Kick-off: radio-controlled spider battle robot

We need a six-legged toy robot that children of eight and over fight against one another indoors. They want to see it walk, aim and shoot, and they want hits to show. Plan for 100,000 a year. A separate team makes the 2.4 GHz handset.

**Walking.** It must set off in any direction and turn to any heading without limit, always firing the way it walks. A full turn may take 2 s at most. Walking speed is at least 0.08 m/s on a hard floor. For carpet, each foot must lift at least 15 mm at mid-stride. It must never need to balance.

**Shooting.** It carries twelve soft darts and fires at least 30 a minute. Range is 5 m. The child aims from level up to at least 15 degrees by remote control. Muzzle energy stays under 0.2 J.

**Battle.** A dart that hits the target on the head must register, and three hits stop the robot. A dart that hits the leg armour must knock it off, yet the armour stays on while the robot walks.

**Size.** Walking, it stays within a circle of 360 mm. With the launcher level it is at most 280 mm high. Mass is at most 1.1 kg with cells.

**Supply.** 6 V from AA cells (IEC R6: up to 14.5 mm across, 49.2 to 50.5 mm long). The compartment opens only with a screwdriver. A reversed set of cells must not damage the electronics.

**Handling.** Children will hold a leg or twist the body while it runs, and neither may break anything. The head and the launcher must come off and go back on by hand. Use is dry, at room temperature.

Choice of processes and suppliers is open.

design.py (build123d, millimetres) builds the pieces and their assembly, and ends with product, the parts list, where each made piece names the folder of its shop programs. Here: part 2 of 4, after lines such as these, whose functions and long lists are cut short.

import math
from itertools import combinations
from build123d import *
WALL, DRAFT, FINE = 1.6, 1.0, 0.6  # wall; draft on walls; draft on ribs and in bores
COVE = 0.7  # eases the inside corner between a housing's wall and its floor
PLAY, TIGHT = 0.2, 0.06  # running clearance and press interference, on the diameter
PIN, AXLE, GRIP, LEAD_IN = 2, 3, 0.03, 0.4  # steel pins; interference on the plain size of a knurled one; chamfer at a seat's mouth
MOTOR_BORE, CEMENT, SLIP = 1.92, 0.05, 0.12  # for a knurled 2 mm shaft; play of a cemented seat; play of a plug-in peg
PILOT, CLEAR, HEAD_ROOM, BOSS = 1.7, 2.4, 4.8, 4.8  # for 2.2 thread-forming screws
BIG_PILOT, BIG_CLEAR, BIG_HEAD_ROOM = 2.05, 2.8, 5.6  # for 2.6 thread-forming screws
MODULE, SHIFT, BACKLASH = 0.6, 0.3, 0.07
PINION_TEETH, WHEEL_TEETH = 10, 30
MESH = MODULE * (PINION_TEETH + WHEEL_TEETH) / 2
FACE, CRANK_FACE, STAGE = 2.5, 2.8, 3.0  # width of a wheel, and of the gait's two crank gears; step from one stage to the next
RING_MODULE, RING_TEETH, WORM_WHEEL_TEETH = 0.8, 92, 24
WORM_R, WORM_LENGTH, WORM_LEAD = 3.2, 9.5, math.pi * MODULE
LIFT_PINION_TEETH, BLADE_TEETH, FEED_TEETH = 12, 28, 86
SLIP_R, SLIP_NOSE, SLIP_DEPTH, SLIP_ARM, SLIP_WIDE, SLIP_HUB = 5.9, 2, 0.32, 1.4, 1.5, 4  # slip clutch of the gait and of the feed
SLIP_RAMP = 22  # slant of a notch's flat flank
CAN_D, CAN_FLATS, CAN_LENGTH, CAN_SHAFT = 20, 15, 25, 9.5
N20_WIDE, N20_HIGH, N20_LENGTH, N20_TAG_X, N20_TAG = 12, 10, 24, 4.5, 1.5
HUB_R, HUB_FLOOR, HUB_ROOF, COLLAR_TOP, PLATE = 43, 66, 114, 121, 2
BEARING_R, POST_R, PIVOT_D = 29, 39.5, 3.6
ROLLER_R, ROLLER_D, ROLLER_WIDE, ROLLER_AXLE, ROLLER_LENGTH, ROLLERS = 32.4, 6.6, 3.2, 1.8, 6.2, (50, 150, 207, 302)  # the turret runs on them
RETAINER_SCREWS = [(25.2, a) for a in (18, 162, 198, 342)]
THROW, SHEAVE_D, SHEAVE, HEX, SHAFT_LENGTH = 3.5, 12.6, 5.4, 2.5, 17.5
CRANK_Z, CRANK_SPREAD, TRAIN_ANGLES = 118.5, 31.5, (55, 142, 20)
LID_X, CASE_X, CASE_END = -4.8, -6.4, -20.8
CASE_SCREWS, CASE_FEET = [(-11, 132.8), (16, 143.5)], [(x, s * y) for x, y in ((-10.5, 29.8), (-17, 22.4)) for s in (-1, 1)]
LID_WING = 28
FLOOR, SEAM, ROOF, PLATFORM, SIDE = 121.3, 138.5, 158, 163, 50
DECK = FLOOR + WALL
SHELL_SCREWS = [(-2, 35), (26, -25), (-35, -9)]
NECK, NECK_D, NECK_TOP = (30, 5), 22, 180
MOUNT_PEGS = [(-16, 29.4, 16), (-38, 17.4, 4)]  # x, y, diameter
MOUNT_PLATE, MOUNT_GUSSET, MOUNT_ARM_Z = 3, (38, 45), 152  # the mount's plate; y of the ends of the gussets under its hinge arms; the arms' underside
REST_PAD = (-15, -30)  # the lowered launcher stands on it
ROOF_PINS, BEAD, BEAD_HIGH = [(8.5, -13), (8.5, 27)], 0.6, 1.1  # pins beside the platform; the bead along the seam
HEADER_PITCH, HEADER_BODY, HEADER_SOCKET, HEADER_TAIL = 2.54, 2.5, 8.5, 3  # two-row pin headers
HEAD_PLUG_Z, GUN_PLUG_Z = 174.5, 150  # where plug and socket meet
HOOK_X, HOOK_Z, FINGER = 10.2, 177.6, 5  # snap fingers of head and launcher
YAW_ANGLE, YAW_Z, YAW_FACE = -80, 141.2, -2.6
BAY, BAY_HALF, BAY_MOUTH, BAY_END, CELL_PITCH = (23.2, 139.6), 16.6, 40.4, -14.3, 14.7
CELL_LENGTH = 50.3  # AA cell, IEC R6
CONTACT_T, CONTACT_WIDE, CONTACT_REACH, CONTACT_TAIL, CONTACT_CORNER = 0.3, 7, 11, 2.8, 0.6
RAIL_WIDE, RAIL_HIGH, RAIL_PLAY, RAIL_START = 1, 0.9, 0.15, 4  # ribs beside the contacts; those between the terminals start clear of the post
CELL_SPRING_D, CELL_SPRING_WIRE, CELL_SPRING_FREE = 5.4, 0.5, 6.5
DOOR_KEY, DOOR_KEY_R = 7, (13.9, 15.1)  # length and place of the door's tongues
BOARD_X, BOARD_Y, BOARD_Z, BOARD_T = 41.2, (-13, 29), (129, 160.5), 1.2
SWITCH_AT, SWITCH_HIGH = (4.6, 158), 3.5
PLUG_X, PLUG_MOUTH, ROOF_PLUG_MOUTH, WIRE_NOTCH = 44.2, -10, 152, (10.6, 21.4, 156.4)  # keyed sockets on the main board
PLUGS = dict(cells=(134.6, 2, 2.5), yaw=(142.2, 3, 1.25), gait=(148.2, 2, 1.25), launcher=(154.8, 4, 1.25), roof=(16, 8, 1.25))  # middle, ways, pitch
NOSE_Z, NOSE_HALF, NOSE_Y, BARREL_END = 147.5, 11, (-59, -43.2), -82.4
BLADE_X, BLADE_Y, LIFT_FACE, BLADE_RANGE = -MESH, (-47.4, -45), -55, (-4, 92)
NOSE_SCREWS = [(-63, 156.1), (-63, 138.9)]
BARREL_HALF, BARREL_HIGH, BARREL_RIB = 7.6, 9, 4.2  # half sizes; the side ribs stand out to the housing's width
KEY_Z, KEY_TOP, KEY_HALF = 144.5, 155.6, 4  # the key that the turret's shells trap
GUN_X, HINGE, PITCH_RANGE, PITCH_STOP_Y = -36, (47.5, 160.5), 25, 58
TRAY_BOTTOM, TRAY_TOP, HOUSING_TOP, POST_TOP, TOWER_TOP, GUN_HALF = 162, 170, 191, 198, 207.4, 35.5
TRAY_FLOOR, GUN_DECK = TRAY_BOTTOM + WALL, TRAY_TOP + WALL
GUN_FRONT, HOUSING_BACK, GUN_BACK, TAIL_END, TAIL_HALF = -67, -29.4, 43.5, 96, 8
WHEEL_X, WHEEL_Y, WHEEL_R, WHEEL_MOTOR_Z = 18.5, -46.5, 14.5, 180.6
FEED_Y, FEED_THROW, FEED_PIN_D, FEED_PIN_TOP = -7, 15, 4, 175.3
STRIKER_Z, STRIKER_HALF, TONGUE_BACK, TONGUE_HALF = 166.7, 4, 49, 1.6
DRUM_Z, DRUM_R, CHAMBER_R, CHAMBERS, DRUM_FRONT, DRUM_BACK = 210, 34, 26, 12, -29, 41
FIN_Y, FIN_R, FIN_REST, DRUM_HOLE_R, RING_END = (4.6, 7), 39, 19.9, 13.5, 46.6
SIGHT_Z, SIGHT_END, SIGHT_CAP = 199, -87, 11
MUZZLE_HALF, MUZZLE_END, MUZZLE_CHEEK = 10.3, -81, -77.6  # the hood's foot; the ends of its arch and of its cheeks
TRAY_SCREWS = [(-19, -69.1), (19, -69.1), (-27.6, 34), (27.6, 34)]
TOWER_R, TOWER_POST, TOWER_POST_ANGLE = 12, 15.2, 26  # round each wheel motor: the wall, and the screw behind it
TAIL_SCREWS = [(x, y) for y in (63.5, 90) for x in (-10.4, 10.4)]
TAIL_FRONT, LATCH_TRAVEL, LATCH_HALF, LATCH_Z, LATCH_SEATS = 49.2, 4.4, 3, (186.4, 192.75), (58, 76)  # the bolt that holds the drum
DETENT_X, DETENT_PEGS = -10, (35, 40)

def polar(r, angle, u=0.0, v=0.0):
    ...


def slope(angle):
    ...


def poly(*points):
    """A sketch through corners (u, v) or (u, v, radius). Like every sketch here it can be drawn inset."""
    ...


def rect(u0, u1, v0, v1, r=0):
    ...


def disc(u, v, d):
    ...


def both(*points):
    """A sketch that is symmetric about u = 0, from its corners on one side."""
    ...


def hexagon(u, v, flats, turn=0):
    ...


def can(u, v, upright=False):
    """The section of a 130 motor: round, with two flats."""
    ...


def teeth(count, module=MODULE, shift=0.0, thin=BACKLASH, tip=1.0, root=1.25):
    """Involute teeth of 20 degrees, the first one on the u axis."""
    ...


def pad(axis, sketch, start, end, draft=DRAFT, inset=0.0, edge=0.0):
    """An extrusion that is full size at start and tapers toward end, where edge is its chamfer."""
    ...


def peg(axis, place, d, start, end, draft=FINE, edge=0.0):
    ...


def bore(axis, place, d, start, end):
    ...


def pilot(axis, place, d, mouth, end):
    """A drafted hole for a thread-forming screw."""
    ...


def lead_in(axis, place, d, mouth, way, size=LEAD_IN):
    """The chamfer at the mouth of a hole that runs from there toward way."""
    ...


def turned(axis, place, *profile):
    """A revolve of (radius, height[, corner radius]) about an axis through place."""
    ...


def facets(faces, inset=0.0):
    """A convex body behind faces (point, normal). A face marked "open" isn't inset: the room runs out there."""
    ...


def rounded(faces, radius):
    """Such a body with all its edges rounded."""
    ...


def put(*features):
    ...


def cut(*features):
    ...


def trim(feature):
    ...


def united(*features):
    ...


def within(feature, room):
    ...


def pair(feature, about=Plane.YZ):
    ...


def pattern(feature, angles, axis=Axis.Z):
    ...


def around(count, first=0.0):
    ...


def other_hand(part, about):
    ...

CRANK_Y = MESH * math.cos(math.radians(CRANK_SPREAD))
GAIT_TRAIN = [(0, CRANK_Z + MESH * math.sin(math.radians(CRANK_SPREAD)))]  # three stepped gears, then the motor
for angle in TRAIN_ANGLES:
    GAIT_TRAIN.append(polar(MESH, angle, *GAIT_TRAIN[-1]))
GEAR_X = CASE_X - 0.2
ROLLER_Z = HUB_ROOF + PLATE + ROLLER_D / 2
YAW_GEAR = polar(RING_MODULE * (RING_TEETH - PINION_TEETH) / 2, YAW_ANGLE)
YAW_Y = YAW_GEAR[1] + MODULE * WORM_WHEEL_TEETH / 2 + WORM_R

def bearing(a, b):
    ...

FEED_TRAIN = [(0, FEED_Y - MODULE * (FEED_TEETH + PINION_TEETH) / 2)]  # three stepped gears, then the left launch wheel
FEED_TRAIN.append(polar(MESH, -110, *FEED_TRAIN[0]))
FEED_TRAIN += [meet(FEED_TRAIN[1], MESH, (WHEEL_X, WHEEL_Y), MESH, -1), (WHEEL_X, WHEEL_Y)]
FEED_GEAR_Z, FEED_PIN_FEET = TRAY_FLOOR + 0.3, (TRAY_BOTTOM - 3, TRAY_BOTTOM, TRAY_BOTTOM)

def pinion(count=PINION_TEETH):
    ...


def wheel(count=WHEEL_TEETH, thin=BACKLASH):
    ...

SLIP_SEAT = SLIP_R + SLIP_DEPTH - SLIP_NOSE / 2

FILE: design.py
def make_clutch_wheel():
    """Thirty teeth round a pocket with twelve notches, loose on the clutch pinion's hub. The flank that pushes a nose toward its arm's root is a ramp, so it slips both ways."""
    floor, wide = STAGE + SLIP_WIDE + 0.05, SLIP_NOSE + 0.04
    notch = united(bore("z", (0, 0), wide, 0, floor), pad("z", rect(-SLIP_NOSE, 0, 0, wide / 2), 0, floor, 0))
    with BuildPart() as gear:
        put(pad("z", wheel(), STAGE, STAGE + FACE, 0))
        cut(bore("z", (0, 0), 2 * SLIP_R, 0, floor), *pattern(Pos(0, SLIP_SEAT) * notch.rotate(Axis.Z, SLIP_RAMP), around(12)),
            bore("z", (0, 0), SLIP_HUB + 0.06, 0, 7))
    return gear.part


def make_motor_pinion():
    with BuildPart() as gear:
        put(pad("z", pinion(), 0, 3.2, 0))
        cut(bore("z", (0, 0), MOTOR_BORE, -1, 4))
    return gear.part


def make_crank_gear():
    """Thirty teeth between two journals, keyed to a hexagon shaft."""
    with BuildPart() as gear:
        put(pad("z", wheel(), 0, CRANK_FACE, 0), bore("z", (0, 0), 4.8, -1.8, 0), peg("z", (0, 0), 4.8, CRANK_FACE, GEAR_X - CASE_END, 0.55))
        cut(pad("z", hexagon(0, 0, HEX - 0.04), -3, 5, 0), peg("z", (0, 0), 3.05, GEAR_X - CASE_END + 0.1, 5, 0.55))
    return gear.part


def make_crankshaft():
    with BuildPart() as shaft:
        put(pad("z", hexagon(0, 0, HEX), 0, SHAFT_LENGTH, 0))
    return shaft.part


def make_eccentric():
    """A sheave with a flange, keyed to the hexagon shaft one throw off its centre."""
    with BuildPart() as part:
        put(peg("z", (THROW, 0), SHEAVE_D, SHEAVE - 1.4, 0), bore("z", (THROW, 0), SHEAVE_D + 3, SHEAVE - 1.4, SHEAVE))
        cut(pad("z", hexagon(0, 0, HEX - 0.04), -1, 7, 0), pad("z", poly((3.2, -4.5, 0.6), (8.2, -2.4, 2), (8.2, 2.4, 2), (3.2, 4.5, 0.6)), -0.1, SHEAVE - 1.4))
    return part.part


CRANKS = [(-CRANK_Y, CRANK_Z), (CRANK_Y, CRANK_Z)]
CASE = poly((-15.7, CRANK_Z - 6.2, 4), (15.7, CRANK_Z - 6.2, 4), (15.7, 124), (19.8, 130, 6), (19.8, 155.3, 5), (-14.2, 155.3, 11), (-14.2, 131))


def make_gait_case():
    """Holds four spur stages, 81 to 1, with a sleeve for the motor and two braced feet for two screws each."""
    inner, motor = CASE_END + 2, GAIT_TRAIN[3]
    with BuildPart() as case:
        put(pad("x", CASE, CASE_X, CASE_END, 0.8), *[peg("x", c, 22.4, CASE_X, CASE_X - 4.6, DRAFT) for c in CRANKS],
            pad("x", can(*motor), CASE_END + 1, CASE_END - 9, DRAFT, -1.5))
        put(pad("x", rect(-33.4, 33.4, DECK, DECK + 2.4), CASE_X, CASE_X - 6.6, FINE), pad("x", rect(-24.8, 24.8, DECK, DECK + 2.4), CASE_X, CASE_END + 0.6, FINE))
        put(pad("x", both((26.6, DECK + 1), (26.6, DECK + 2.6), (19, DECK + 7.6)), CASE_X, CASE_X - 2, FINE))
        cut(pad("x", CASE, CASE_X + 0.1, inner, 0.8, 1.35, COVE), *[peg("x", c, 19.7, CASE_X + 0.1, CASE_X - 3.2, DRAFT) for c in CRANKS])
        put(*[peg("x", g, 6.4 if k == 2 else 4.4, inner - 0.5, GEAR_X - STAGE * (k + 1) - FACE - 0.15) for k, g in enumerate(GAIT_TRAIN[:3])],
            *[peg("x", s, BOSS, inner - 0.5, CASE_X) for s in CASE_SCREWS])
        put(pad("x", rect(CASE_SCREWS[1][0], 19, CASE_SCREWS[1][1] - 2, CASE_SCREWS[1][1] + 2), inner - 0.5, CASE_X, FINE))
        cut(pad("x", can(*motor), CASE_END, CASE_END - 10, -FINE, 0.04), bore("x", motor, 7.9, CASE_END - 1, inner + 1),
            *[bore("x", c, 4.8, CASE_END - 1, inner + 1) for c in CRANKS])
        cut(*[bore("x", g, PIN - GRIP, CASE_END - 0.3, CASE_X) for g in GAIT_TRAIN[:3]], *[pilot("x", s, PILOT, CASE_X, CASE_X - 6) for s in CASE_SCREWS])
        cut(*[lead_in("x", g, PIN - GRIP, CASE_END, 1, 0.3) for g in GAIT_TRAIN[:2]])
        cut(*[pad("z", poly((x + 1.2, y - 1.2, 1.1), (x + 1.2, y + 1.2, 1.1), (x - 5, y + 1.3), (x - 5, y - 1.3)), DECK - 1, DECK + 4, 0) for x,
            y in CASE_FEET])
        cut(*[pad("x", rect(y - 2.4, y + 2.4, DECK + 2, DECK + 4), x - 4, x + 2.4, FINE, -0.06) for x, y in CASE_FEET])
    return case.part


def make_gait_lid():
    """Its wings stand on the turret's deck and set the cranks' front bearings, 49 N, straight down on it; its shelf keeps the wires off the yokes."""
    with BuildPart() as lid:
        put(pad("x", CASE, CASE_X, LID_X, 0), *[bore("x", c, 22.4, CASE_X, LID_X) for c in CRANKS],
            pad("x", both((LID_WING, DECK), (LID_WING, DECK + 3), (19, DECK + 7.6)), CASE_X, LID_X, 0))
        put(*[peg("x", g, 4.4, CASE_X, GEAR_X - STAGE * k + 0.15) for k, g in enumerate(GAIT_TRAIN[:3]) if k],
            pad("x", rect(-6.5, 19, 131.1, 132.4), LID_X - 0.5, 5.5, FINE))
        cut(bore("x", GAIT_TRAIN[0], PIN + 0.04, CASE_END, 0), *[bore("x", c, 4.8 + PLAY, -8, 0) for c in CRANKS], *[bore("x", s, CLEAR, -8, 0) for s in CASE_SCREWS])
        with BuildSketch(Plane.YZ):  # the first pin locates the lid; the others stand in slots that point at it
            for g in GAIT_TRAIN[1:3]:
                with Locations(g):
                    SlotCenterToCenter(0.3, PIN + 0.04, rotation=bearing(g, GAIT_TRAIN[0]))
        extrude(amount=CASE_END, mode=Mode.SUBTRACT)
        cut(*[lead_in("x", c, 4.8 + PLAY, CASE_X, 1, 0.3) for c in CRANKS])
    return lid.part


# ======== Yaw drive ========
def make_worm():
    """One right-hand start with chamfered ends, pressed on the motor's shaft."""
    root, tip, flank = WORM_R - 1.25 * MODULE, WORM_R + MODULE, slope(20)
    half = lambda r: WORM_LEAD / 4 - 0.02 - (r - WORM_R) * flank
    corners = [(root, -half(root)), (tip, -half(tip)), (tip, half(tip)), (root, half(root)), (root, WORM_LEAD - half(root))]
    with BuildPart() as worm:
        turns = range(-2, 2 * math.ceil(WORM_LENGTH / WORM_LEAD) + 2)
        rail = lambda r, z, k: Edge.make_spline([(*polar(r, 180 * k + 15 * i), z + WORM_LEAD * (k / 2 + i / 24)) for i in range(13)],
            parameters=list(range(13)))
        flanks = [Face.make_surface_from_curves(rail(*a, k), rail(*b, k)) for k in turns for a, b in zip(corners, corners[1:])]
        blank = bore("z", (0, 0), 2 * tip + 2, 0, WORM_LENGTH)
        put(min(blank.split(Shell(flanks), Keep.ALL), key=lambda s: s.bounding_box().size.X))
        trim(turned("z", (0, 0), (0, 0), (root - 0.2, 0), (tip + 0.2, 1.2), (tip + 0.2, WORM_LENGTH - 1.2), (root - 0.2, WORM_LENGTH), (0, WORM_LENGTH)))
        cut(bore("z", (0, 0), MOTOR_BORE, -1, WORM_LENGTH + 1))
    return worm.part


YAW_FOOT, YAW_SHOULDER = HUB_ROOF + PLATE + 0.7, YAW_Z - 1.5


def make_yaw_gear():
    """A hollow shaft with the worm wheel on top and the pinion for the ring gear below."""
    with BuildPart() as gear:
        put(pad("z", teeth(PINION_TEETH, RING_MODULE, SHIFT), YAW_FOOT, FLOOR, 0), peg("z", (0, 0), 10.8, YAW_SHOULDER, FLOOR, 0.8),
            pad("z", teeth(WORM_WHEEL_TEETH, thin=0.1), YAW_SHOULDER, YAW_Z + 1.5, 0))
        cut(peg("z", (0, 0), 7.2, YAW_Z + 2, FLOOR + 2), bore("z", (0, 0), 3, YAW_FOOT - 1, FLOOR + 3))
    return gear.part


# ======== Turret ========
FLANKS = poly((-33, -26.5), (33, -26.5), (SIDE, -15), (SIDE, 23), (36, 23.1), (-33, 27), (-SIDE, 21), (-SIDE, -15))
PROW = poly((-31, -26), (BLADE_X - NOSE_HALF - 0.4, NOSE_Y[1] + 0.05), (NOSE_HALF + 0.2, NOSE_Y[1] + 0.05), (21, -33), (21, -26))  # runs the elevator's housing into the round wall
BAY_CORNER = poly((4.6, 10), (SIDE, 10), (SIDE, 23), (43.4, BAY_MOUTH + WALL), (4.6, BAY_MOUTH + WALL))


def bay_opening():
    return pad("y", poly((BAY[0] - BAY_HALF - 0.1, BAY[1] - BAY_HALF - 0.1), (BAY[0] + BAY_HALF + 0.1, BAY[1] - BAY_HALF - 0.1),
        (BAY[0] + BAY_HALF + 0.3, SEAM), (BAY[0] + BAY_HALF + 0.1, BAY[1] + BAY_HALF + 0.2), (BAY[0] - BAY_HALF - 0.1, BAY[1] + BAY_HALF + 0.2),
        (BAY[0] - BAY_HALF - 0.3, SEAM)), 36, 46, 0)


def flank_grooves(start, end):
    """Four upright grooves down the left flank, six down the right."""
    groove = lambda y: pad("z", rect(SIDE - 0.55, SIDE + 1, y - 0.4, y + 0.4), start, end, -0.7)
    return [groove(y) for y in (-9, -3.4, 11.6, 17.2)] + [groove(-10 + 5.2 * k).mirror(Plane.YZ) for k in range(6)]


def board_clips(start, end, shell):
    """A slotted post for each corner of the main board."""
    put(*[within(pad("z", rect(BOARD_X - 1.25, BOARD_X + BOARD_T + 1.5, y - 1.5, y + 1.5), start, end, FINE), shell) for y in BOARD_Y])
    cut(pad("x", rect(BOARD_Y[0] - 0.1, BOARD_Y[1] + 0.1, BOARD_Z[0] - 0.05, BOARD_Z[1] + 0.05), BOARD_X - 0.05, BOARD_X + BOARD_T + 0.05, 0))


def yaw_motor_room():
    return pad("x", can(YAW_Y, YAW_Z, True), YAW_FACE - CAN_LENGTH, YAW_FACE, 0, -0.03)


def header(place, rows, play=0.0):
    """The outline of a two-row header."""
    (x, y), wide, long = place, HEADER_PITCH + play / 2, (rows * HEADER_PITCH + play) / 2
    return rect(x - wide, x + wide, y - long, y + long)


def header_pins(rows):
    return [(i * HEADER_PITCH / 2, (k - (rows - 1) / 2) * HEADER_PITCH) for i in (-1, 1) for k in range(rows)]


def neck_groove(out):
    """Takes a hook of the head's socket; its upper flank lets go at 45 degrees."""
    return pad("y", poly((HOOK_X, HOOK_Z - 0.4), (HOOK_X + 1.2, HOOK_Z - 2.5), (out, HOOK_Z - 2.5), (out, HOOK_Z + 1.6), (HOOK_X + 1.2, HOOK_Z + 1.6),
        (HOOK_X, HOOK_Z + 0.4)), -4, 4, 0)


def turret_bowl(inset):
    top, floor = SEAM + bool(inset), ((0, 0, FLOOR), (0, 0, -1))
    under_flanks = facets([floor] + [((s * 34, 0, FLOOR), (s * 0.6, 0, -1)) for s in (1, -1)], inset)
    under_corner = facets([floor, ((41.6, 0, FLOOR), (1, 0, -0.87)), ((0, 18, FLOOR), (0, -1, -0.3))], inset)
    under_prow = facets([floor, ((0, NOSE_Y[1], NOSE_Z - NOSE_HALF), (0, -1, -0.7))], inset)
    return united(pad("z", disc(0, 0, 2 * HUB_R), top, FLOOR + inset, inset=inset, edge=COVE * bool(inset)), *[within(pad("z", outline, top, FLOOR - 1, inset=inset), under).solid()
        for outline, under in ((FLANKS, under_flanks), (BAY_CORNER, under_corner), (PROW, under_prow))])


def make_turret_bottom():
    """A bowl with the spigot that turns in the hub, and seats for the rollers, the gearbox, the yaw drive, the cells and the board."""
    spigot_end, window = HUB_ROOF - 0.2, poly((6.5, -22.8), (6.5, 22.8), (-12, 22.8), (-21.2, 16.4), (-21.2, -16.4), (-12, -22.8))
    with BuildPart() as shell:
        put(turret_bowl(0))
        cut(turret_bowl(WALL), *flank_grooves(SEAM + 1, 128), bay_opening())
        put(peg("z", (0, 0), 2 * BEARING_R - 0.36, FLOOR + 0.5, spigot_end, 0.85))
        cut(peg("z", (0, 0), 2 * BEARING_R - 3.5, spigot_end - 0.1, FLOOR, DRAFT))
        put(*[peg("z", polar(*s), BOSS, FLOOR + 0.5, spigot_end) for s in RETAINER_SCREWS],
            *[pad("z", rect(min(BEARING_R - 1, math.hypot(*f) - 2.4), math.hypot(*f) + 2.4, -2.4, 2.4, 0.8), FLOOR + 0.5, FLOOR - 4.6).rotate(Axis.Z,
            bearing((0, 0), f)) for f in CASE_FEET])
        put(*pattern(pad("z", rect(BEARING_R - 1, ROLLER_R + ROLLER_LENGTH / 2, -2.6, 2.6, 0.6), FLOOR + 0.5, ROLLER_Z - 1.6), ROLLERS))
        put(within(peg("z", YAW_GEAR, 14, FLOOR + 0.5, spigot_end), peg("z", (0, 0), 2 * BEARING_R - 1.3, FLOOR + 0.5, spigot_end)))
        put(peg("z", YAW_GEAR, 14.2, DECK - 0.5, YAW_SHOULDER - 0.1, DRAFT), *[peg("z", s, 5.8, DECK - 0.5, SEAM) for s in SHELL_SCREWS])
        put(pad("z", rect(-25.6, -23.8, -31.4, -12.4), DECK - 0.5, SEAM - 0.1, FINE),
            pad("z", rect(LID_X + 0.05, LID_X + 1.85, -31.4, -23.4), DECK - 0.5, SEAM - 0.1, FINE))
        put(pad("z", rect(LID_X + 0.05, LID_X + 1.45, 23.4, LID_WING), DECK - 0.5, DECK + 3, FINE, edge=0.3))
        put(pad("z", rect(14, 32, BAY_END - 3.1, BAY_END - 1.5), DECK - 0.5, DECK + 4, FINE))
        (x, y, _), ledge = MOUNT_PEGS[0], GUN_PLUG_Z - HEADER_SOCKET - 0.1  # a cradle for the launcher's socket
        put(*[pad("z", rect(x - 2.7, x + 2.7, y + s * 1.8, y + s * 4.4), DECK - 0.5, ledge + 3.6, FINE) for s in (1, -1)])
        cut(pad("x", rect(y - HEADER_PITCH - CEMENT / 2, y + HEADER_PITCH + CEMENT / 2, ledge, GUN_PLUG_Z), x - 3, x + 3, 0))
        board_clips(FLOOR, BOARD_Z[0] + 1.5, turret_bowl(0.5))
        cut(pad("z", window, FLOOR - 0.01, DECK + 1, 0), peg("z", YAW_GEAR, 11, YAW_SHOULDER, YAW_FOOT - 0.3, 0.8), yaw_motor_room())
        cut(*[pilot("z", polar(*s), PILOT, spigot_end, spigot_end + 6) for s in RETAINER_SCREWS], *[pilot("z", f, PILOT, DECK, DECK - 5.2) for f in CASE_FEET],
            *[pilot("z", s, BIG_PILOT, SEAM, SEAM - 8) for s in SHELL_SCREWS])
        half, axle = (ROLLER_WIDE + PLAY) / 2, ROLLER_AXLE / 2 + 0.05
        cut(*pattern(pad("z", rect(ROLLER_R - half, ROLLER_R + half, -3.4, 3.4), DECK + 0.1, ROLLER_Z - 2, -FINE), ROLLERS))
        cut(*pattern(pad("x", both((axle + 0.4, ROLLER_Z - 1.7), (axle, ROLLER_Z - 1), (axle, ROLLER_Z + ROLLER_AXLE / 2, axle - 0.05)), ROLLER_R - (ROLLER_LENGTH + PLAY) / 2,
            ROLLER_R + 4, 0), ROLLERS))
    return shell.part


def turret_dome(inset):
    start = SEAM - bool(inset)
    platform = poly((12, -15), (SIDE, -15), (SIDE, 23), (46.2, 34), (12, 34))
    return united(*[pad("z", outline, start, top - inset, inset=inset, edge=COVE * (inset == WALL)) for outline,
        top in ((disc(0, 0, 2 * HUB_R), ROOF), (FLANKS, ROOF), (BAY_CORNER, ROOF), (PROW, ROOF), (platform, PLATFORM))])


def key_slot():
    return pad("y", both((KEY_HALF + 0.22, SEAM - 1), (KEY_HALF + 0.04, KEY_TOP + 0.05)), -45, -40, 0)


def switch_notch():
    y, z = SWITCH_AT
    return pad("x", poly((y - 3, z - 2.3), (y + 3, z - 2.3), (y + 3.2, PLATFORM + 1), (y - 3.2, PLATFORM + 1)), SIDE - 2.6, SIDE + 1, 0)

def make_turret_top():
    """The roof with the head's platform and neck, the launcher's sockets, the elevator's notch and the switch notch."""
    ceiling, gusset = ROOF - WALL, poly((NECK_D / 2 - 1, PLATFORM - 0.5), (NECK_D / 2 + 4, PLATFORM - 0.5), (NECK_D / 2 - 0.4, PLATFORM + 7.6),
        (NECK_D / 2 - 1, PLATFORM + 7.6))
    gusset = within(pad("y", gusset, -1, 1, 0), pad("z", rect(0, NECK_D, -0.7, 0.7), PLATFORM - 1, NECK_TOP))
    panel = poly((-8, SEAM + 2.5), (5, SEAM + 2.5), (12.5, SEAM + 10), (12.8, ROOF + 1), (-13.8, ROOF + 1), (-13.5, SEAM + 8))
    flank_panel = poly((-6, SEAM + 2.5), (0, SEAM + 2.5), (7, SEAM + 8), (7.3, ROOF + 1), (-7.3, ROOF + 1), (-7, SEAM + 3.5))
    relief = peg("z", (0, 0), 110, SEAM, ROOF + 2) - united(*[pad("z", outline, SEAM, ROOF + 2, inset=0.45) for outline in (disc(0, 0, 2 * HUB_R), FLANKS)])
    with BuildPart() as shell:
        put(turret_dome(0))
        cut(*[f for tool in (pad("y", panel, -50, -30, 0).rotate(Axis.Z, 35), (Pos(41.6, -20.7) * pad("y", flank_panel, -5, 5, 0).rotate(Axis.Z, 34)))
            for f in pair(within(tool, relief))])
        put(pad("z", PROW, SEAM, ROOF))
        cut(turret_dome(WALL), *flank_grooves(SEAM - 1, PLATFORM + 1), bay_opening())
        for outline, runs in ((disc(0, 0, 2 * HUB_R), (rect(13, 27, -50, -25), rect(-27, 3, 25, 50))), (FLANKS, (rect(45, 55, -12, 21), rect(-55, -45, -12, 18)))):
            bead = pad("z", outline, SEAM, SEAM + BEAD_HIGH, inset=-BEAD, edge=0.3) - pad("z", outline, SEAM - 1, SEAM + 2, 0, 0.9)
            put(*[within(bead, pad("z", run, SEAM - 1, SEAM + 2, 0)) for run in runs])
        put(*[peg("z", p, 3.2, ROOF - 0.5, PLATFORM, DRAFT, 0.3) for p in ROOF_PINS])
        put(peg("z", NECK, NECK_D, PLATFORM - 0.5, NECK_TOP, DRAFT, 0.4), *[Pos(*NECK) * g for g in pattern(gusset, around(6, 30))])
        put(*[peg("z", s, 8.8, ceiling + 0.5, SEAM) for s in SHELL_SCREWS],
            *[peg("z", (x, y), d + 3, ceiling + 0.5, ROOF - 2 - d / 2) for x, y, d in MOUNT_PEGS])
        put(peg("z", YAW_GEAR, 9, ceiling + 0.5, YAW_Z + 1.7), pad("z", rect(-25.6, -23.8, -31.4, -12.4), ceiling + 0.5, YAW_Z + 2, FINE),
            pad("z", rect(-7.4, -5.6, -31.4, -14.6), ceiling + 0.5, YAW_Z + 2, FINE))
        put(pad("z", rect(YAW_FACE + 0.05, YAW_FACE + 1.8, -26, -18), ceiling + 0.5, YAW_Z + 5, FINE),
            pad("z", rect(YAW_FACE - CAN_LENGTH - 1.8, YAW_FACE - CAN_LENGTH - 0.05, -25, -19), ceiling + 0.5, YAW_Z + 6, FINE))
        put(pad("z", rect(REST_PAD[0] - 3.5, REST_PAD[0] + 3.5, REST_PAD[1] - 2.5, REST_PAD[1] + 2.5, 0.8), ROOF - 0.5, ROOF + 1))
        board_clips(PLATFORM - 1, BOARD_Z[1] - 1.5, turret_dome(0.5))
        cut(peg("z", NECK, NECK_D - 3.2, PLATFORM - WALL - 0.1, HEAD_PLUG_Z - HEADER_BODY, DRAFT),
            peg("z", NECK, NECK_D - 3.8, NECK_TOP + 1, HEAD_PLUG_Z, DRAFT))
        cut(pad("z", header(NECK, 3, CEMENT), PLATFORM, NECK_TOP, 0), *[Pos(*NECK) * g for g in pair(neck_groove(NECK_D))])
        cut(peg("z", YAW_GEAR, 6, YAW_Z, ceiling), yaw_motor_room())
        cut(*[peg("z", s, BIG_HEAD_ROOM + 0.4, ROOF + 1, SEAM + 2) for s in SHELL_SCREWS], *[bore("z", s, BIG_CLEAR, SEAM - 1, SEAM + 3) for s in SHELL_SCREWS])
        cut(*[peg("z", (x, y), d + SLIP, ROOF, ROOF - 3 - d / 2) for x, y, d in MOUNT_PEGS])
        cut(key_slot())
        cut(switch_notch())
    return shell.part


CELL_SPRING = BAY_MOUTH - BAY_END - 2 * CONTACT_T - CELL_LENGTH
CELLS = [(BAY[0] + i * CELL_PITCH / 2, BAY[1] + k * CELL_PITCH / 2) for i in (-1, 1) for k in (-1, 1)]
CONTACT_PEG = 2
LEAD_HOLES = [(BAY[0] + s * (CELL_PITCH / 2 + 2.3), BAY[1] - 1.8) for s in (-1, 1)]
RAIL_INNER, RAIL_OUTER = [CELL_PITCH / 2 + s * (CONTACT_WIDE / 2 + RAIL_PLAY) for s in (-1, 1)]


def stud(axis, place, d, face, way, through, staked):
    """Passes through another piece: moulded straight, then melted down to a head."""
    neck, head_d, head = through + 0.02, 1.5 * d, 0.7
    stem = bore(axis, place, d, face - way * 0.5, face + way * (neck if staked else neck + head * (head_d / d) ** 2))
    return united(stem, bore(axis, place, head_d, face + way * neck, face + way * (neck + head))) if staked else stem


def contact_rail(outline, face, way):
    """A rib along a contact's edge, which keeps it from turning on its stud. A cell's plus pole reaches past it."""
    return Pos(BAY[0], 0, BAY[1]) * pad("y", outline, face - way * 0.5, face + way * RAIL_HIGH, edge=0.2)


def make_battery_box(staked=True):
    """A cup for four AA cells, two by two, with a post between them for the door's screw, and five ribs that key the door."""
    section, outer_end = rect(BAY[0] - BAY_HALF, BAY[0] + BAY_HALF, BAY[1] - BAY_HALF, BAY[1] + BAY_HALF, 7.6), BAY_END - 1.4
    with BuildPart() as box:
        put(pad("y", section, BAY_MOUTH, outer_end, 0.52),
            pad("y", rect(BAY[0] - BAY_HALF - 1.1, BAY[0] + BAY_HALF + 1.1, BAY[1] - 11, BAY[1] + 11), BAY_MOUTH - 1.8, BAY_MOUTH - 0.4, 0))
        cut(pad("y", section, BAY_MOUTH + 0.1, BAY_END, 0.52, 1.3, COVE))
        rib = lambda middle: Pos(BAY[0], 0, BAY[1]) * pad("y", rect(middle - 0.5, middle + 0.5, DOOR_KEY_R[0] + 0.1, DOOR_KEY_R[1] + 0.5), BAY_MOUTH, BAY_END - 0.5, -0.52)
        put(rib(0), *[f for middle in (-2, 2) for f in pattern(rib(middle), (90, 270), Axis((BAY[0], 0, BAY[1]), (0, 1, 0)))])
        put(peg("y", BAY, 5.8, BAY_END - 0.5, BAY_MOUTH, 0.52), *[stud("y", p, CONTACT_PEG - 0.1, BAY_END, 1, CONTACT_T, staked) for p in box_pegs()])
        put(contact_rail(rect(-CONTACT_REACH, CONTACT_REACH, -RAIL_OUTER - RAIL_WIDE, -RAIL_OUTER), BAY_END, 1))
        for s in (-1, 1):
            put(contact_rail(rect(s * RAIL_OUTER, s * (RAIL_OUTER + RAIL_WIDE), -CONTACT_TAIL, CONTACT_REACH), BAY_END, 1),
                contact_rail(rect(s * (RAIL_INNER - RAIL_WIDE), s * RAIL_INNER, RAIL_START, CONTACT_REACH), BAY_END, 1))
        cut(peg("y", BAY, 3.7, outer_end - 0.1, BAY_MOUTH - 16, 0.52), bore("y", BAY, BIG_PILOT, BAY_MOUTH - 14, BAY_MOUTH + 1),
            *[bore("y", h, 1.6, outer_end - 1, BAY_END + 1) for h in LEAD_HOLES])
    return box.part


def box_pegs():
    """The bridge under the lower cells, then the terminals of the upper ones."""
    return [(BAY[0], BAY[1] - CELL_PITCH / 2)] + [(BAY[0] + s * CELL_PITCH / 2, BAY[1]) for s in (-1, 1)]


def make_battery_door(staked=True):
    """It goes on one way only: turned, its tongues land on the box's ribs and hold it 7 mm off, out of reach of the cells' springs and of its screw."""
    (near, far), face = DOOR_KEY_R, BAY_MOUTH + WALL
    tongues = [rect(-3, 3, -far, -near), rect(-3.2, -0.8, near, far), rect(0.8, 3.2, near, far)]
    with BuildPart() as door:
        put(pad("y", rect(BAY[0] - BAY_HALF + 0.1, BAY[0] + BAY_HALF - 0.1, BAY[1] - BAY_HALF + 0.1, BAY[1] + BAY_HALF - 0.1, 1), BAY_MOUTH,
            BAY_MOUTH + WALL, 0))
        put(*[stud("y", p, CONTACT_PEG - 0.1, BAY_MOUTH, -1, CONTACT_T, staked) for p in box_pegs()[1:]],
            *[Pos(BAY[0], 0, BAY[1]) * pad("y", tongue, BAY_MOUTH + 0.5, BAY_MOUTH - DOOR_KEY, 0.52, edge=0.2) for tongue in tongues])
        put(*[contact_rail(rect(s * RAIL_OUTER, s * (RAIL_OUTER + RAIL_WIDE), -CONTACT_REACH, CONTACT_REACH), BAY_MOUTH, -1) for s in (-1, 1)])
        put(*[pad("y", rect(BAY[0] + s * 3.2, BAY[0] + s * (BAY_HALF - 1), SEAM, SEAM + BEAD_HIGH), face - 0.5, face + BEAD, 0, edge=0.2) for s in (-1, 1)])
        cut(bore("y", BAY, BIG_CLEAR, BAY_MOUTH - 1, BAY_MOUTH + 3))
    return door.part


def contact(end):
    """A plate that is staked on a stud. A cell's plus pole bears on it."""
    with BuildPart() as plate:
        put(pad("z", rect(end, CONTACT_REACH, -CONTACT_WIDE / 2, CONTACT_WIDE / 2, CONTACT_CORNER), 0, CONTACT_T, 0))
        Hole(CONTACT_PEG / 2)
    return plate.part


def make_bridge_contact():
    return contact(-CONTACT_REACH)


def make_terminal_contact():
    return contact(-CONTACT_TAIL)


def coil(d, wire, length):
    with BuildPart() as spring:
        Cylinder(d / 2, length, align=(Align.CENTER, Align.CENTER, Align.MIN))
        Hole(d / 2 - wire)
    return spring.part


def make_cell_spring():
    """Presses with 2.8 N on the shortest AA cell of IEC R6 (49.2) and 5.1 N on the longest (50.5), and goes solid without a set."""
    return coil(CELL_SPRING_D, CELL_SPRING_WIRE, CELL_SPRING)


MAIN_BOARD = [(BOARD_Y[0], BOARD_Z[0]), (BOARD_Y[1], BOARD_Z[0]), (BOARD_Y[1], BOARD_Z[1]), (WIRE_NOTCH[1], BOARD_Z[1]), (WIRE_NOTCH[1], WIRE_NOTCH[2] + 1),
    (WIRE_NOTCH[1] - 1, WIRE_NOTCH[2]), (WIRE_NOTCH[0] + 1, WIRE_NOTCH[2]), (WIRE_NOTCH[0], WIRE_NOTCH[2] + 1), (WIRE_NOTCH[0], BOARD_Z[1]), (BOARD_Y[0], BOARD_Z[1])]


def plug_way(name, way):
    """Where a way of a socket lies along the board's edge."""
    middle, ways, pitch = PLUGS[name]
    return middle + (way - (ways - 1) / 2) * pitch


def make_main_board():
    """Radio, controller and motor drivers, with a notch for the roof's leads."""
    with BuildPart() as board:
        put(pad("z", poly(*[(y - BOARD_Y[0], z - BOARD_Z[0]) for y, z in MAIN_BOARD]), 0, BOARD_T, 0))
    return board.part


def make_switch_slider():
    with BuildPart() as slider:
        put(pad("z", rect(-1.85, 1.85, -2.1, 2.1, 0.4), SWITCH_HIGH + 0.1, 8.4, edge=0.4))
        cut(pad("z", rect(-0.71, 0.71, -0.71, 0.71), SWITCH_HIGH, SWITCH_HIGH + 2.1, 0))
    return slider.part


# ======== Elevator ========
def blade_pin_hole(x):
    """The pin goes in from the front, through a chamfer."""
    (front, back), r = NOSE_Y, (AXLE - GRIP) / 2
    return turned("y", (x, NOSE_Z), (0, back + 1), (r, back + 1), (r, front + 0.45), (r + 0.5, front - 0.05), (r + 0.5, front - 50), (0, front - 50))


def nose_half(side):
    """Half of the elevator: barrel for the gear motor, dome, gear housing, and the key that the turret traps."""
    (front, back), z = NOSE_Y, NOSE_Z
    barrel = [*[f for s in (1, -1) for f in (((0, 0, z + s * BARREL_HIGH), (0.02, 0, s)), ((3.8, 0, z + s * BARREL_HIGH), (0.7, 0, s)))],
        ((BARREL_HALF, 0, 0), (1, 0, 0)), ((0, BARREL_END, 0), (0.02, -1, 0)), ((-5, 0, 0), (-1, 0, 0)), ((0, front + 3, 0), (0, 1, 0))]
    section, end = rect(front, back, z - NOSE_HALF, z + NOSE_HALF, 0.8), NOSE_HALF - BLADE_X if side < 0 else NOSE_HALF
    far = lambda inset: pad("y", poly((-2, z - 12), (end, z - 10.6, 3 if side < 0 else 1), (end, z + 10.6, 7 if side < 0 else 1), (-2, z + 12)),
        front - 1, back + 1, 0, inset)
    clear, threaded = NOSE_SCREWS[::side]
    with BuildPart() as half:
        put(within(rounded(barrel, 1.4), facets([((0, 0, 0), (-1, 0, 0))])), within(pad("x", section, 0, end + 1, FINE), far(0)))
        put(pad("x", rect(BARREL_END + 0.6, front + 1, z - BARREL_RIB, z + BARREL_RIB), 4, NOSE_HALF - 0.2, 2, edge=0.4),
            *[pad("x", rect(BARREL_END + 2, front + 1, s[1] - 2.3, s[1] + 2.3, 2), 0, wide) for s, wide in ((clear, 2), (threaded, 5.4))])
        put(within(turned("y", (0, z), (0, BARREL_END + 1), (5.6, BARREL_END + 1), (5.6, BARREL_END - 0.4), (3.4, BARREL_END - 3.2, 4), (0, BARREL_END - 3.2)),
            pad("x", rect(-100, 0, 100, 200), 0, 9, 0)))
        put(pad("x", rect(back - 1, -40.4, SEAM, KEY_TOP), 0, KEY_HALF, FINE), pad("x", rect(-41.1, -39.4, KEY_Z, KEY_TOP), 0, KEY_HALF + 2, FINE))
        cut(within(pad("x", rect(LIFT_FACE + 1.2, back - 1.4, z - NOSE_HALF + WALL, z + NOSE_HALF - WALL), -1, end), far(WALL)))
        cut(pad("x", rect(LIFT_FACE - N20_LENGTH - 0.1, LIFT_FACE + 0.05, z - N20_HIGH / 2 - 0.12, z + N20_HIGH / 2 + 0.12), -1, N20_WIDE / 2 + 0.03, FINE),
            pad("x", rect(LIFT_FACE - N20_LENGTH - N20_TAG - 0.5, LIFT_FACE - 5, z - 2.8, z + 2.8), -1, NOSE_HALF - 2))  # room for the tags and their leads
        cut(bore("y", (0, z), 4.4, LIFT_FACE - 1, LIFT_FACE + 2), pad("x", rect(BARREL_END - 1.4, BARREL_END + 3, z - 2.6, z + 2.6, 1.2), -1, 2.6, 0),
            bore("y", (0, z + 5), 3.2, back - 3, -38), pad("x", rect(BLADE_Y[0] - 0.4, BLADE_Y[1] + 0.3, z + 8, z + 14), -1, 3, 0))
        cut(pad("x", rect(LIFT_FACE - 8, LIFT_FACE + 2, z - 1.6, z + 1.6), -1, NOSE_HALF - 2.4, FINE))
        if side > 0:  # takes the leads past the blade's heel
            cut(pad("x", rect(back - 2, back + 2, z + 3.6, z + 6.4), -1, KEY_HALF - 1, 0), pad("x", rect(back - 2, back - 0.9, z + 3.6, z + 6.4), -1, 6.4, 0))
        else:
            cut(pad("x", rect(BLADE_Y[0] - 0.4, BLADE_Y[1] + 0.3, z - NOSE_HALF + WALL + 0.4, z + 14), 0.5, end + 1, -FINE), blade_pin_hole(-BLADE_X))
            cut(pad("x", rect(BLADE_Y[0] - 0.4, BLADE_Y[1] + 0.3, z - 14, z), 2 - BLADE_X, end + 1, -FINE))
        cut(bore("x", clear, CLEAR, -1, 7), peg("x", clear, 4.6, 12, 2), bore("x", threaded, PILOT, -1, 7))
    return half.part


def make_nose_left():
    return nose_half(1)


def make_nose_right():
    return other_hand(nose_half(-1), Plane.YZ)


def make_lift_pinion():
    """On the gear motor's 3 mm D shaft."""
    with BuildPart() as gear:
        put(pad("z", teeth(LIFT_PINION_TEETH, shift=SHIFT), 0, 4.6, 0))
        cut(within(bore("z", (0, 0), 3 - TIGHT, -1, 6), pad("z", rect(-2, 2, -2, 0.97), -1, 6, 0)))
    return gear.part


BLADE_HEEL = TRAY_BOTTOM - NOSE_Z - 0.03


def make_blade():
    """The curved arm that turns up and lifts the launcher, with its gear; drawn in (x, z) about its pivot."""
    outline = poly((9, -9, 9), (9, 4.5, 9), (-3, BLADE_HEEL, 6), (-17, BLADE_HEEL, 40), (-37, 9.5, 22), (-46.5, 2.5, 3), (-46, -1.8, 1), (-13, -4, 6),
        (-5, -9, 8))
    with BuildPart() as blade:
        put(pad("y", outline, *BLADE_Y, 0), pad("y", teeth(BLADE_TEETH, shift=-SHIFT), BLADE_Y[0], LIFT_FACE + 1.6, 0))
        cut(bore("y", (0, 0), AXLE + 0.1, -60, -40), turned("y", (0, 0), (3, LIFT_FACE), (5.4, LIFT_FACE), (5.3, BLADE_Y[0]), (3.1, BLADE_Y[0])))
        cut(pad("y", rect(-2.5, 8, MESH - 2.3, 18, 1.8), BLADE_Y[0] - 1, BLADE_Y[1] + 1, 0))  # room for the end of the motor's shaft
    return blade.part


# ======== Launcher ========
KNUCKLE_HALF = 12


def hinge_hole(d, x=0):
    return bore("x", HINGE, d, x - 20, x + 20)


def make_launcher_mount():
    """Snaps into the turret's roof by its hollow peg, which holds the launcher's plug, and pulls off at about 30 N. Two gusseted arms carry the hinge and
    the bar that ends the pitch."""
    top, (x, y, d), tilt = ROOF + MOUNT_PLATE, MOUNT_PEGS[0], math.radians(PITCH_RANGE)
    catch, bar = ROOF - 2 - d / 2, HINGE[1] + (TRAY_BOTTOM - HINGE[1]) / math.cos(tilt) - (PITCH_STOP_Y - HINGE[0]) * math.tan(tilt)
    barb = turned("z", (x, y), (6, catch - 2.4), (7.7, catch - 2.4), (8.5, catch - 0.9), (8.5, catch - 0.5), (7.8, catch - 0.01), (7.8, catch + 1),
        (6, catch + 1))
    lug = poly((36, ROOF), (PITCH_STOP_Y - 1, ROOF), (HINGE[0] + 2.2, HINGE[1] + 3.2, 3.1), (HINGE[0] - 2.2, HINGE[1] + 3.2, 1.5),
        (HINGE[0] - 4.2, top + 0.4), (36, top))
    arm = poly((MOUNT_GUSSET[0], top), (MOUNT_GUSSET[0], ROOF), (MOUNT_GUSSET[1], MOUNT_ARM_Z), (PITCH_STOP_Y + 1, MOUNT_ARM_Z), (PITCH_STOP_Y + 1, top))
    with BuildPart() as mount:
        put(pad("z", poly((-55, 13, 3), (-4, 13, 3), (-4, GUN_BACK, 2), (-55, GUN_BACK, 2)), ROOF, top, 0), peg("z", (x, y), d, ROOF, catch - 0.6, edge=0.4),
            peg("z", MOUNT_PEGS[1][:2], MOUNT_PEGS[1][2], ROOF, ROOF - 4, edge=0.4))
        for side in (GUN_X - KNUCKLE_HALF - 1.6, GUN_X + KNUCKLE_HALF + 1.6):
            put(within(pad("x", lug, side - 2, side + 2, 0), pad("z", rect(side - 1.45, side + 1.45, 30, 60), ROOF - 1, 170)),
                within(pad("x", arm, side - 2, side + 2, 0), pad("z", rect(side - 1.5, side + 1.5, 30, PITCH_STOP_Y + 0.1), ROOF + 1.4, MOUNT_ARM_Z)))
        put(pad("z", rect(GUN_X - KNUCKLE_HALF - 1, GUN_X + KNUCKLE_HALF + 1, PITCH_STOP_Y - 3, PITCH_STOP_Y), bar, MOUNT_ARM_Z))
        put(within(barb, pad("z", rect(x - d, x + d, y - 2, y + 2), catch - 3, catch + 2, 0)))
        cut(peg("z", (x, y), d - 3, top + 0.1, catch - 3), hinge_hole(AXLE - GRIP, GUN_X),
            *[pad("z", rect(x - d, x + d, y + s * FINGER / 2, y + s * (FINGER / 2 + 1.5)), catch - 3, ROOF, FINE) for s in (1, -1)])
        put(within(pad("z", rect(x - 3.9, x + 3.9, y - d, y + d), GUN_PLUG_Z, GUN_PLUG_Z + HEADER_BODY, 0), bore("z", (x, y), d - 1.6, catch, ROOF)))
        cut(pad("z", header((x, y), 2, CEMENT), catch, ROOF, 0))
    return mount.part


HOUSING = both((GUN_HALF, GUN_FRONT, 18), (GUN_HALF, HOUSING_BACK, 3))
TRAY_REAR = [(GUN_HALF, -20), (GUN_HALF - 1.5, GUN_BACK, 12)]
TRAY = both((GUN_HALF, GUN_FRONT, 18), *TRAY_REAR)
TAIL = rect(-TAIL_HALF, TAIL_HALF, GUN_BACK - 6, TAIL_END, 1)
LEAD_WAY = (MOUNT_PEGS[0][0] - GUN_X, MOUNT_PEGS[0][1] + 3)
RISER, REST_STUD = (31.8, -32.2), (REST_PAD[0] - GUN_X, REST_PAD[1])
LATCH_AXIS = LATCH_Z[0] + 3.2


def tail_lugs(half):
    """The outlines of the four screw lugs, each joined to the tail's wall over its full width."""
    return [poly((math.copysign(TAIL_HALF - 1, x), y - half), (x + math.copysign(half, x), y - half, half - 0.1),
        (x + math.copysign(half, x), y + half, half - 0.1), (math.copysign(TAIL_HALF - 1, x), y + half)) for x, y in TAIL_SCREWS]


def make_launcher_tray():
    """The launcher's floor: hinge knuckle, pivots of the feed gears, the striker's guide, and two posts for the drum's latch."""
    with BuildPart() as tray:
        put(pad("z", TRAY, TRAY_TOP, TRAY_BOTTOM, edge=0.6), pad("z", TAIL, TRAY_TOP, TRAY_BOTTOM),
            *[peg("z", s, 5.2, TRAY_TOP, TRAY_BOTTOM + 0.8) for s in TRAY_SCREWS[:2]], *[pad("z", lug, TRAY_TOP, TRAY_BOTTOM + 0.8, FINE) for lug in tail_lugs(2.6)])
        cut(pad("z", TRAY, TRAY_TOP + 0.1, TRAY_FLOOR, inset=WALL, edge=COVE), pad("z", TAIL, TRAY_TOP + 0.1, TRAY_FLOOR, inset=WALL))
        put(pad("x", poly((HINGE[0] - 3, HINGE[1] - 3, 2.9), (HINGE[0] + 3, HINGE[1] - 3, 2.9), (HINGE[0] + 3.05, TRAY_FLOOR), (HINGE[0] - 3.05, TRAY_FLOOR)),
            -KNUCKLE_HALF, KNUCKLE_HALF, 0), peg("z", REST_STUD, 4, TRAY_BOTTOM + 0.5, ROOF + 1),
            peg("z", FEED_TRAIN[0], 5, TRAY_BOTTOM + 0.5, FEED_PIN_FEET[0]))
        put(*[peg("z", s, BOSS, TRAY_BOTTOM + 0.8, TRAY_TOP) for s in TRAY_SCREWS[2:]], bore("z", (0, FEED_Y), 6, TRAY_FLOOR - 0.5, TRAY_FLOOR + 2.6))
        put(*[peg("z", g, 4.4, TRAY_FLOOR - 0.5, FEED_GEAR_Z + STAGE * k - 0.1) for k, g in enumerate(FEED_TRAIN[:3])])
        put(*pair(pad("z", rect(STRIKER_HALF - 1.5, STRIKER_HALF + 2.8, 21, TAIL_END - 1), TRAY_FLOOR - 0.5, STRIKER_Z - 0.05)),
            *pair(pad("z", rect(STRIKER_HALF + 0.1, STRIKER_HALF + 2.7, 21.1, TAIL_END - 1), STRIKER_Z - 0.05, STRIKER_Z + 2.2)))
        stop = LATCH_SEATS[0] + LATCH_TRAVEL
        put(*pair(pad("z", rect(STRIKER_HALF + 0.2, STRIKER_HALF + 2.1, TAIL_FRONT + 2.2, stop + 2), STRIKER_Z + 2, LATCH_Z[0] - 0.1, FINE)),
            *pair(pad("z", rect(STRIKER_HALF + 0.45, STRIKER_HALF + 1.85, stop, stop + 1.75), LATCH_Z[0] - 0.5, LATCH_Z[0] + 2, 0)))
        put(pad("z", poly((5.5, 20.1), (20.5, 14.2), (27.2, 5.8), (27.2, -35.6), (34.6, -35.6), (34.6, -34.4), (28.4, -34.4), (28.4, 6.3), (21.2, 15.2),
            (5.5, 21.5)), TRAY_FLOOR - 0.5, TRAY_TOP - 0.4, FINE))  # keeps the wires off the crank and the gears
        cut(bore("z", (0, FEED_Y), 3, TRAY_BOTTOM - 1, TRAY_FLOOR + 3), hinge_hole(AXLE + PLAY), bore("z", LEAD_WAY, 6, TRAY_BOTTOM - 1, TRAY_FLOOR + 1))
        cut(*[bore("z", g, PIN - GRIP, ROOF, TRAY_TOP + 1) for g in FEED_TRAIN[:3]],
            *[pilot("z", s, PILOT, TRAY_TOP, TRAY_TOP - 5.8) for s in TRAY_SCREWS + TAIL_SCREWS])
        cut(*[lead_in("z", g, PIN - GRIP, z, 1, 0.3) for g, z in zip(FEED_TRAIN, FEED_PIN_FEET)])
    return tray.part


WHEELS = [(-WHEEL_X, WHEEL_Y), (WHEEL_X, WHEEL_Y)]
TOWER_SCREWS = [(s * x, y) for x, y in [polar(TOWER_POST, TOWER_POST_ANGLE, *WHEELS[1])] for s in (-1, 1)]
DART_Z = DRUM_Z - CHAMBER_R
DART_GATE = both((7.9, TRAY_TOP - 1), (6.8, DART_Z + 5.3, 6.75))  # where a dart enters the wheel housing


def muzzle(inset):
    """The arch of the muzzle hood, which spreads toward its foot."""
    arch = both((MUZZLE_HALF + 0.2, TRAY_TOP - 3), (MUZZLE_HALF - 1.2, HOUSING_TOP - 0.1, 8.8))
    return pad("y", arch, MUZZLE_END - 3, GUN_FRONT + 1 + inset, 0, inset)


def make_launcher_cover():
    """The deck under the drum and the wheel housing, with two motor wells, the muzzle hood, the drum's front saddle, and a duct for the wires."""
    ceiling, well = HOUSING_TOP - WALL, WHEEL_MOTOR_Z - WALL
    hood_side = poly((GUN_FRONT + 2, TRAY_TOP + 0.2), (MUZZLE_CHEEK + 0.3, TRAY_TOP + 0.2, 4), (MUZZLE_CHEEK, DART_Z - 4.4, 1.2), (MUZZLE_END, DART_Z - 3.8, 1.2),
        (MUZZLE_END + 0.8, HOUSING_TOP + 2), (GUN_FRONT + 2, HOUSING_TOP + 2))
    with BuildPart() as cover:
        put(pad("z", both((GUN_HALF - 0.15, HOUSING_BACK - 6), *TRAY_REAR), TRAY_TOP, GUN_DECK, 0), pad("z", HOUSING, TRAY_TOP, HOUSING_TOP, edge=0.6))
        put(*[pad("z", poly((x - 2.6, y + 3), (x - 2.6, y - 2.6, 2.5), (x + 2.6, y - 2.6, 2.5), (x + 2.6, y + 3)), TRAY_TOP, GUN_DECK, 0) for x, y in TRAY_SCREWS[:2]])
        put(within(muzzle(0), pad("x", hood_side, -12, 12, 0)))
        put(*pair(pad("z", rect(8, 25, HOUSING_BACK - 1, DRUM_FRONT + WALL), GUN_DECK - 0.5, HOUSING_TOP - 3, FINE)),
            *pair(pad("z", rect(GUN_HALF - 2.2, GUN_HALF - 0.3, HOUSING_BACK - 2, -17), GUN_DECK - 0.5, HOUSING_TOP - 5)))
        cut(pad("z", HOUSING, TRAY_TOP - 0.1, ceiling, inset=1.5, edge=COVE), muzzle(WALL), pad("y", DART_GATE, HOUSING_BACK - 3, HOUSING_BACK + 1, 0))
        cut(bore("y", (0, DRUM_Z), 2 * DRUM_R + 0.3, HOUSING_BACK + 0.15, DRUM_FRONT + 3).rotate(Axis((0, HOUSING_BACK, DRUM_Z - DRUM_R), (1, 0, 0)), 0.7),
            pad("z", both((7.2, HOUSING_BACK - 0.2), (7.2, -25.5), (18, -23), (18, 14), (TONGUE_HALF + 0.4, 14), (TONGUE_HALF + 0.4, GUN_BACK + 1)),
            TRAY_TOP - 1, GUN_DECK + 1, 0))
        put(*[pad("z", can(*w), ceiling + 0.5, well, FINE, -1.5) for w in WHEELS], *[peg("z", s, BOSS, HOUSING_TOP - 0.5, POST_TOP) for s in TOWER_SCREWS])
        x, y = TOWER_SCREWS[1]
        put(*pair(within(pad("x", poly((y + 1.5, HOUSING_TOP - 0.5), (y + 5, HOUSING_TOP - 0.5), (y + 2, POST_TOP - 1), (y + 1.5, POST_TOP - 1)), x - 1, x + 1, 0),
            pad("z", rect(x - 0.6, x + 0.6, y - 1, y + 6), HOUSING_TOP - 1, POST_TOP, FINE))))
        put(pad("z", rect(RISER[0] - 2.9, GUN_HALF - 1.1, RISER[1] - 2.6, HOUSING_BACK - 1.1, 1.5), ceiling + 0.5, TRAY_TOP, FINE))
        put(*pair(pad("z", rect(TONGUE_HALF + 0.6, STRIKER_HALF - 0.1, GUN_BACK - 4, GUN_BACK - 0.5), TRAY_TOP + 0.5, STRIKER_Z + 2.4, 0)))  # hold the striker down
        cut(*[pad("z", can(*w), WHEEL_MOTOR_Z, HOUSING_TOP + 1, -FINE, -0.03) for w in WHEELS],
            *[bore("z", w, 6.2, well - 1, WHEEL_MOTOR_Z + 1) for w in WHEELS])
        cut(*[bore("z", s, CLEAR, TRAY_TOP - 1, GUN_DECK + 1) for s in TRAY_SCREWS], *[pilot("z", s, PILOT, POST_TOP, POST_TOP - 6) for s in TOWER_SCREWS],
            pad("z", rect(RISER[0] - 1.6, RISER[0] + 1.6, RISER[1] - 1.3, RISER[1] + 1.3, 0.9), HOUSING_TOP + 0.1, TRAY_TOP - 0.1, FINE))
        cut(*[bore("z", (DETENT_X, y), 2.5, TRAY_TOP - 1, GUN_DECK + 1) for y in DETENT_PEGS])
    return cover.part


def make_launch_wheel():
    """A cup round its motor's nose."""
    foot = FEED_GEAR_Z + 3 * STAGE - 0.2
    web = foot + 3.2
    with BuildPart() as part:
        put(pad("z", pinion(), foot, web, 0),
            turned("z", (0, 0), (0, web), (WHEEL_R - 0.15, web), (WHEEL_R, DART_Z + 4.6), (WHEEL_R - 1.9, DART_Z + 4.6), (WHEEL_R - 2.05, web + WALL, COVE),
            (2.6, web + WALL), (2.5, web + 2.7), (0, web + 2.7)))
        cut(bore("z", (0, 0), MOTOR_BORE, foot - 1, web + 4))
    return part.part


def sight_socket():
    return bore("y", (0, SIGHT_Z), 9 + CEMENT, WHEEL_Y - 15, WHEEL_Y - 8)


def make_motor_tower():
    """An oval wall that stands on the housing. It clamps both wheel motors, takes the sight, covers the wires, and holds the drum down by a tongue in its hollow."""
    outline, cap_top = rect(-WHEEL_X - TOWER_R, WHEEL_X + TOWER_R, WHEEL_Y - TOWER_R, WHEEL_Y + TOWER_R, TOWER_R), TOWER_TOP + 4.8
    duct = rect(-10.8, 10.8, WHEEL_Y + 10.6, HOUSING_BACK - 0.3)
    channel = poly((9, WHEEL_Y + 11), (23.6, WHEEL_Y + 10), (27, RISER[1] - 2.25), (RISER[0] + 2.7, RISER[1] - 2.25, 1),
        (RISER[0] + 2.7, HOUSING_BACK - 0.45, 1), (9, HOUSING_BACK - 0.45))
    lug = pad("z", poly((TOWER_R - 1.2, -2.8), (TOWER_POST + 2.8, -2.8, 2.7), (TOWER_POST + 2.8, 2.8, 2.7), (TOWER_R - 1.2, 2.8)), HOUSING_TOP, POST_TOP + WALL)
    lug -= pad("z", rect(TOWER_POST - 2.8, TOWER_POST + 4, -4, 4), HOUSING_TOP - 1, POST_TOP)
    with BuildPart() as tower:
        put(pad("z", outline, HOUSING_TOP, TOWER_TOP, FINE, edge=0.7),
            *[turned("z", w, (0, TOWER_TOP - 1), (7.6, TOWER_TOP - 1), (7.5, cap_top - 0.6, 2), (3.6, cap_top - 0.6), (3.4, cap_top), (0, cap_top)) for w in WHEELS])
        put(pad("z", rect(-9, 9, WHEEL_Y - 13.4, WHEEL_Y - 10.6), HOUSING_TOP, TOWER_TOP - 0.8), pad("z", duct, HOUSING_TOP, TOWER_TOP - 4))
        put(pad("z", channel, HOUSING_TOP, HOUSING_TOP + 3.8))
        put(*pair(Pos(*WHEELS[1]) * lug.rotate(Axis.Z, TOWER_POST_ANGLE)))
        put(within(pad("z", rect(-6, 6, HOUSING_BACK - 1, DRUM_FRONT + 2), HOUSING_TOP, DRUM_Z - DRUM_HOLE_R + 3, 0),
            bore("y", (0, DRUM_Z), 2 * DRUM_HOLE_R - 0.3, -40, -20)),
            pad("z", rect(-6, 6, HOUSING_BACK - 1, HOUSING_BACK - 0.2), HOUSING_TOP, DRUM_Z - DRUM_HOLE_R + 3, 0))
        cut(pad("z", outline, HOUSING_TOP - 0.1, WHEEL_MOTOR_Z + CAN_LENGTH + 0.05, FINE, 1.5),
            pad("z", rect(-9.4, 9.4, WHEEL_Y + 8, HOUSING_BACK - 1.7), HOUSING_TOP - 0.1, TOWER_TOP - 5.5))
        cut(pad("z", rect(7, RISER[0] + 1.6, RISER[1] - 1.2, RISER[1] + 1.25, 0.5), HOUSING_TOP - 0.1, HOUSING_TOP + 2.6, 0))
        cut(*[peg("z", w, 12.2, TOWER_TOP - 2, cap_top - 2.2) for w in WHEELS], sight_socket(), *[bore("z", s, CLEAR, POST_TOP - 1, POST_TOP + 3) for s in TOWER_SCREWS])
    return tower.part


SIGHT_ROOT = WHEEL_Y - 13.4

def make_sight_tube():
    with BuildPart() as tube:
        put(pad("y", hexagon(0, SIGHT_Z, 14), SIGHT_ROOT, SIGHT_END, edge=0.6), bore("y", (0, SIGHT_Z), 9, SIGHT_ROOT, SIGHT_ROOT + 2.9))
        cut(peg("y", (0, SIGHT_Z), 9.6 + CEMENT, SIGHT_END, SIGHT_ROOT - 2), bore("y", (0, SIGHT_Z), 6, SIGHT_ROOT - 3, SIGHT_ROOT + 4))
    return tube.part


LASER_D, LASER_LENGTH = 6, 12


def make_sight_cap():
    """A fluted cap that holds the laser module."""
    tip = SIGHT_END - SIGHT_CAP
    with BuildPart() as cap:
        put(peg("y", (0, 0), 14, SIGHT_END, tip, DRAFT, 0.7), peg("y", (0, 0), 9.6, SIGHT_END, SIGHT_END + 4))
        cut(*pattern(pad("y", poly((6.4, 0), (7.4, -0.8), (7.4, 0.8)), SIGHT_END - 2, tip - 1, 0).rotate(Axis((7, SIGHT_END, 0), (0, 0, 1)), -DRAFT),
            around(20), Axis.Y))
        cut(peg("y", (0, 0), LASER_D + CEMENT, tip + 2, SIGHT_END + 5, -FINE), peg("y", (0, 0), 3.6, tip - 1, tip + 3, 0))
    return cap.part


def make_feed_crank():
    """Its pin works the striker and, passing the rear, pushes the drum on by one fin."""
    with BuildPart() as crank:
        put(pad("z", wheel(FEED_TEETH), FEED_GEAR_Z - 0.2, FEED_GEAR_Z + FACE, 0),
            peg("z", (0, FEED_THROW), FEED_PIN_D + 0.18, FEED_GEAR_Z + FACE, FEED_PIN_TOP))
        cut(bore("z", (0, 0), 6 + PLAY, TRAY_BOTTOM, TRAY_TOP))
    return crank.part
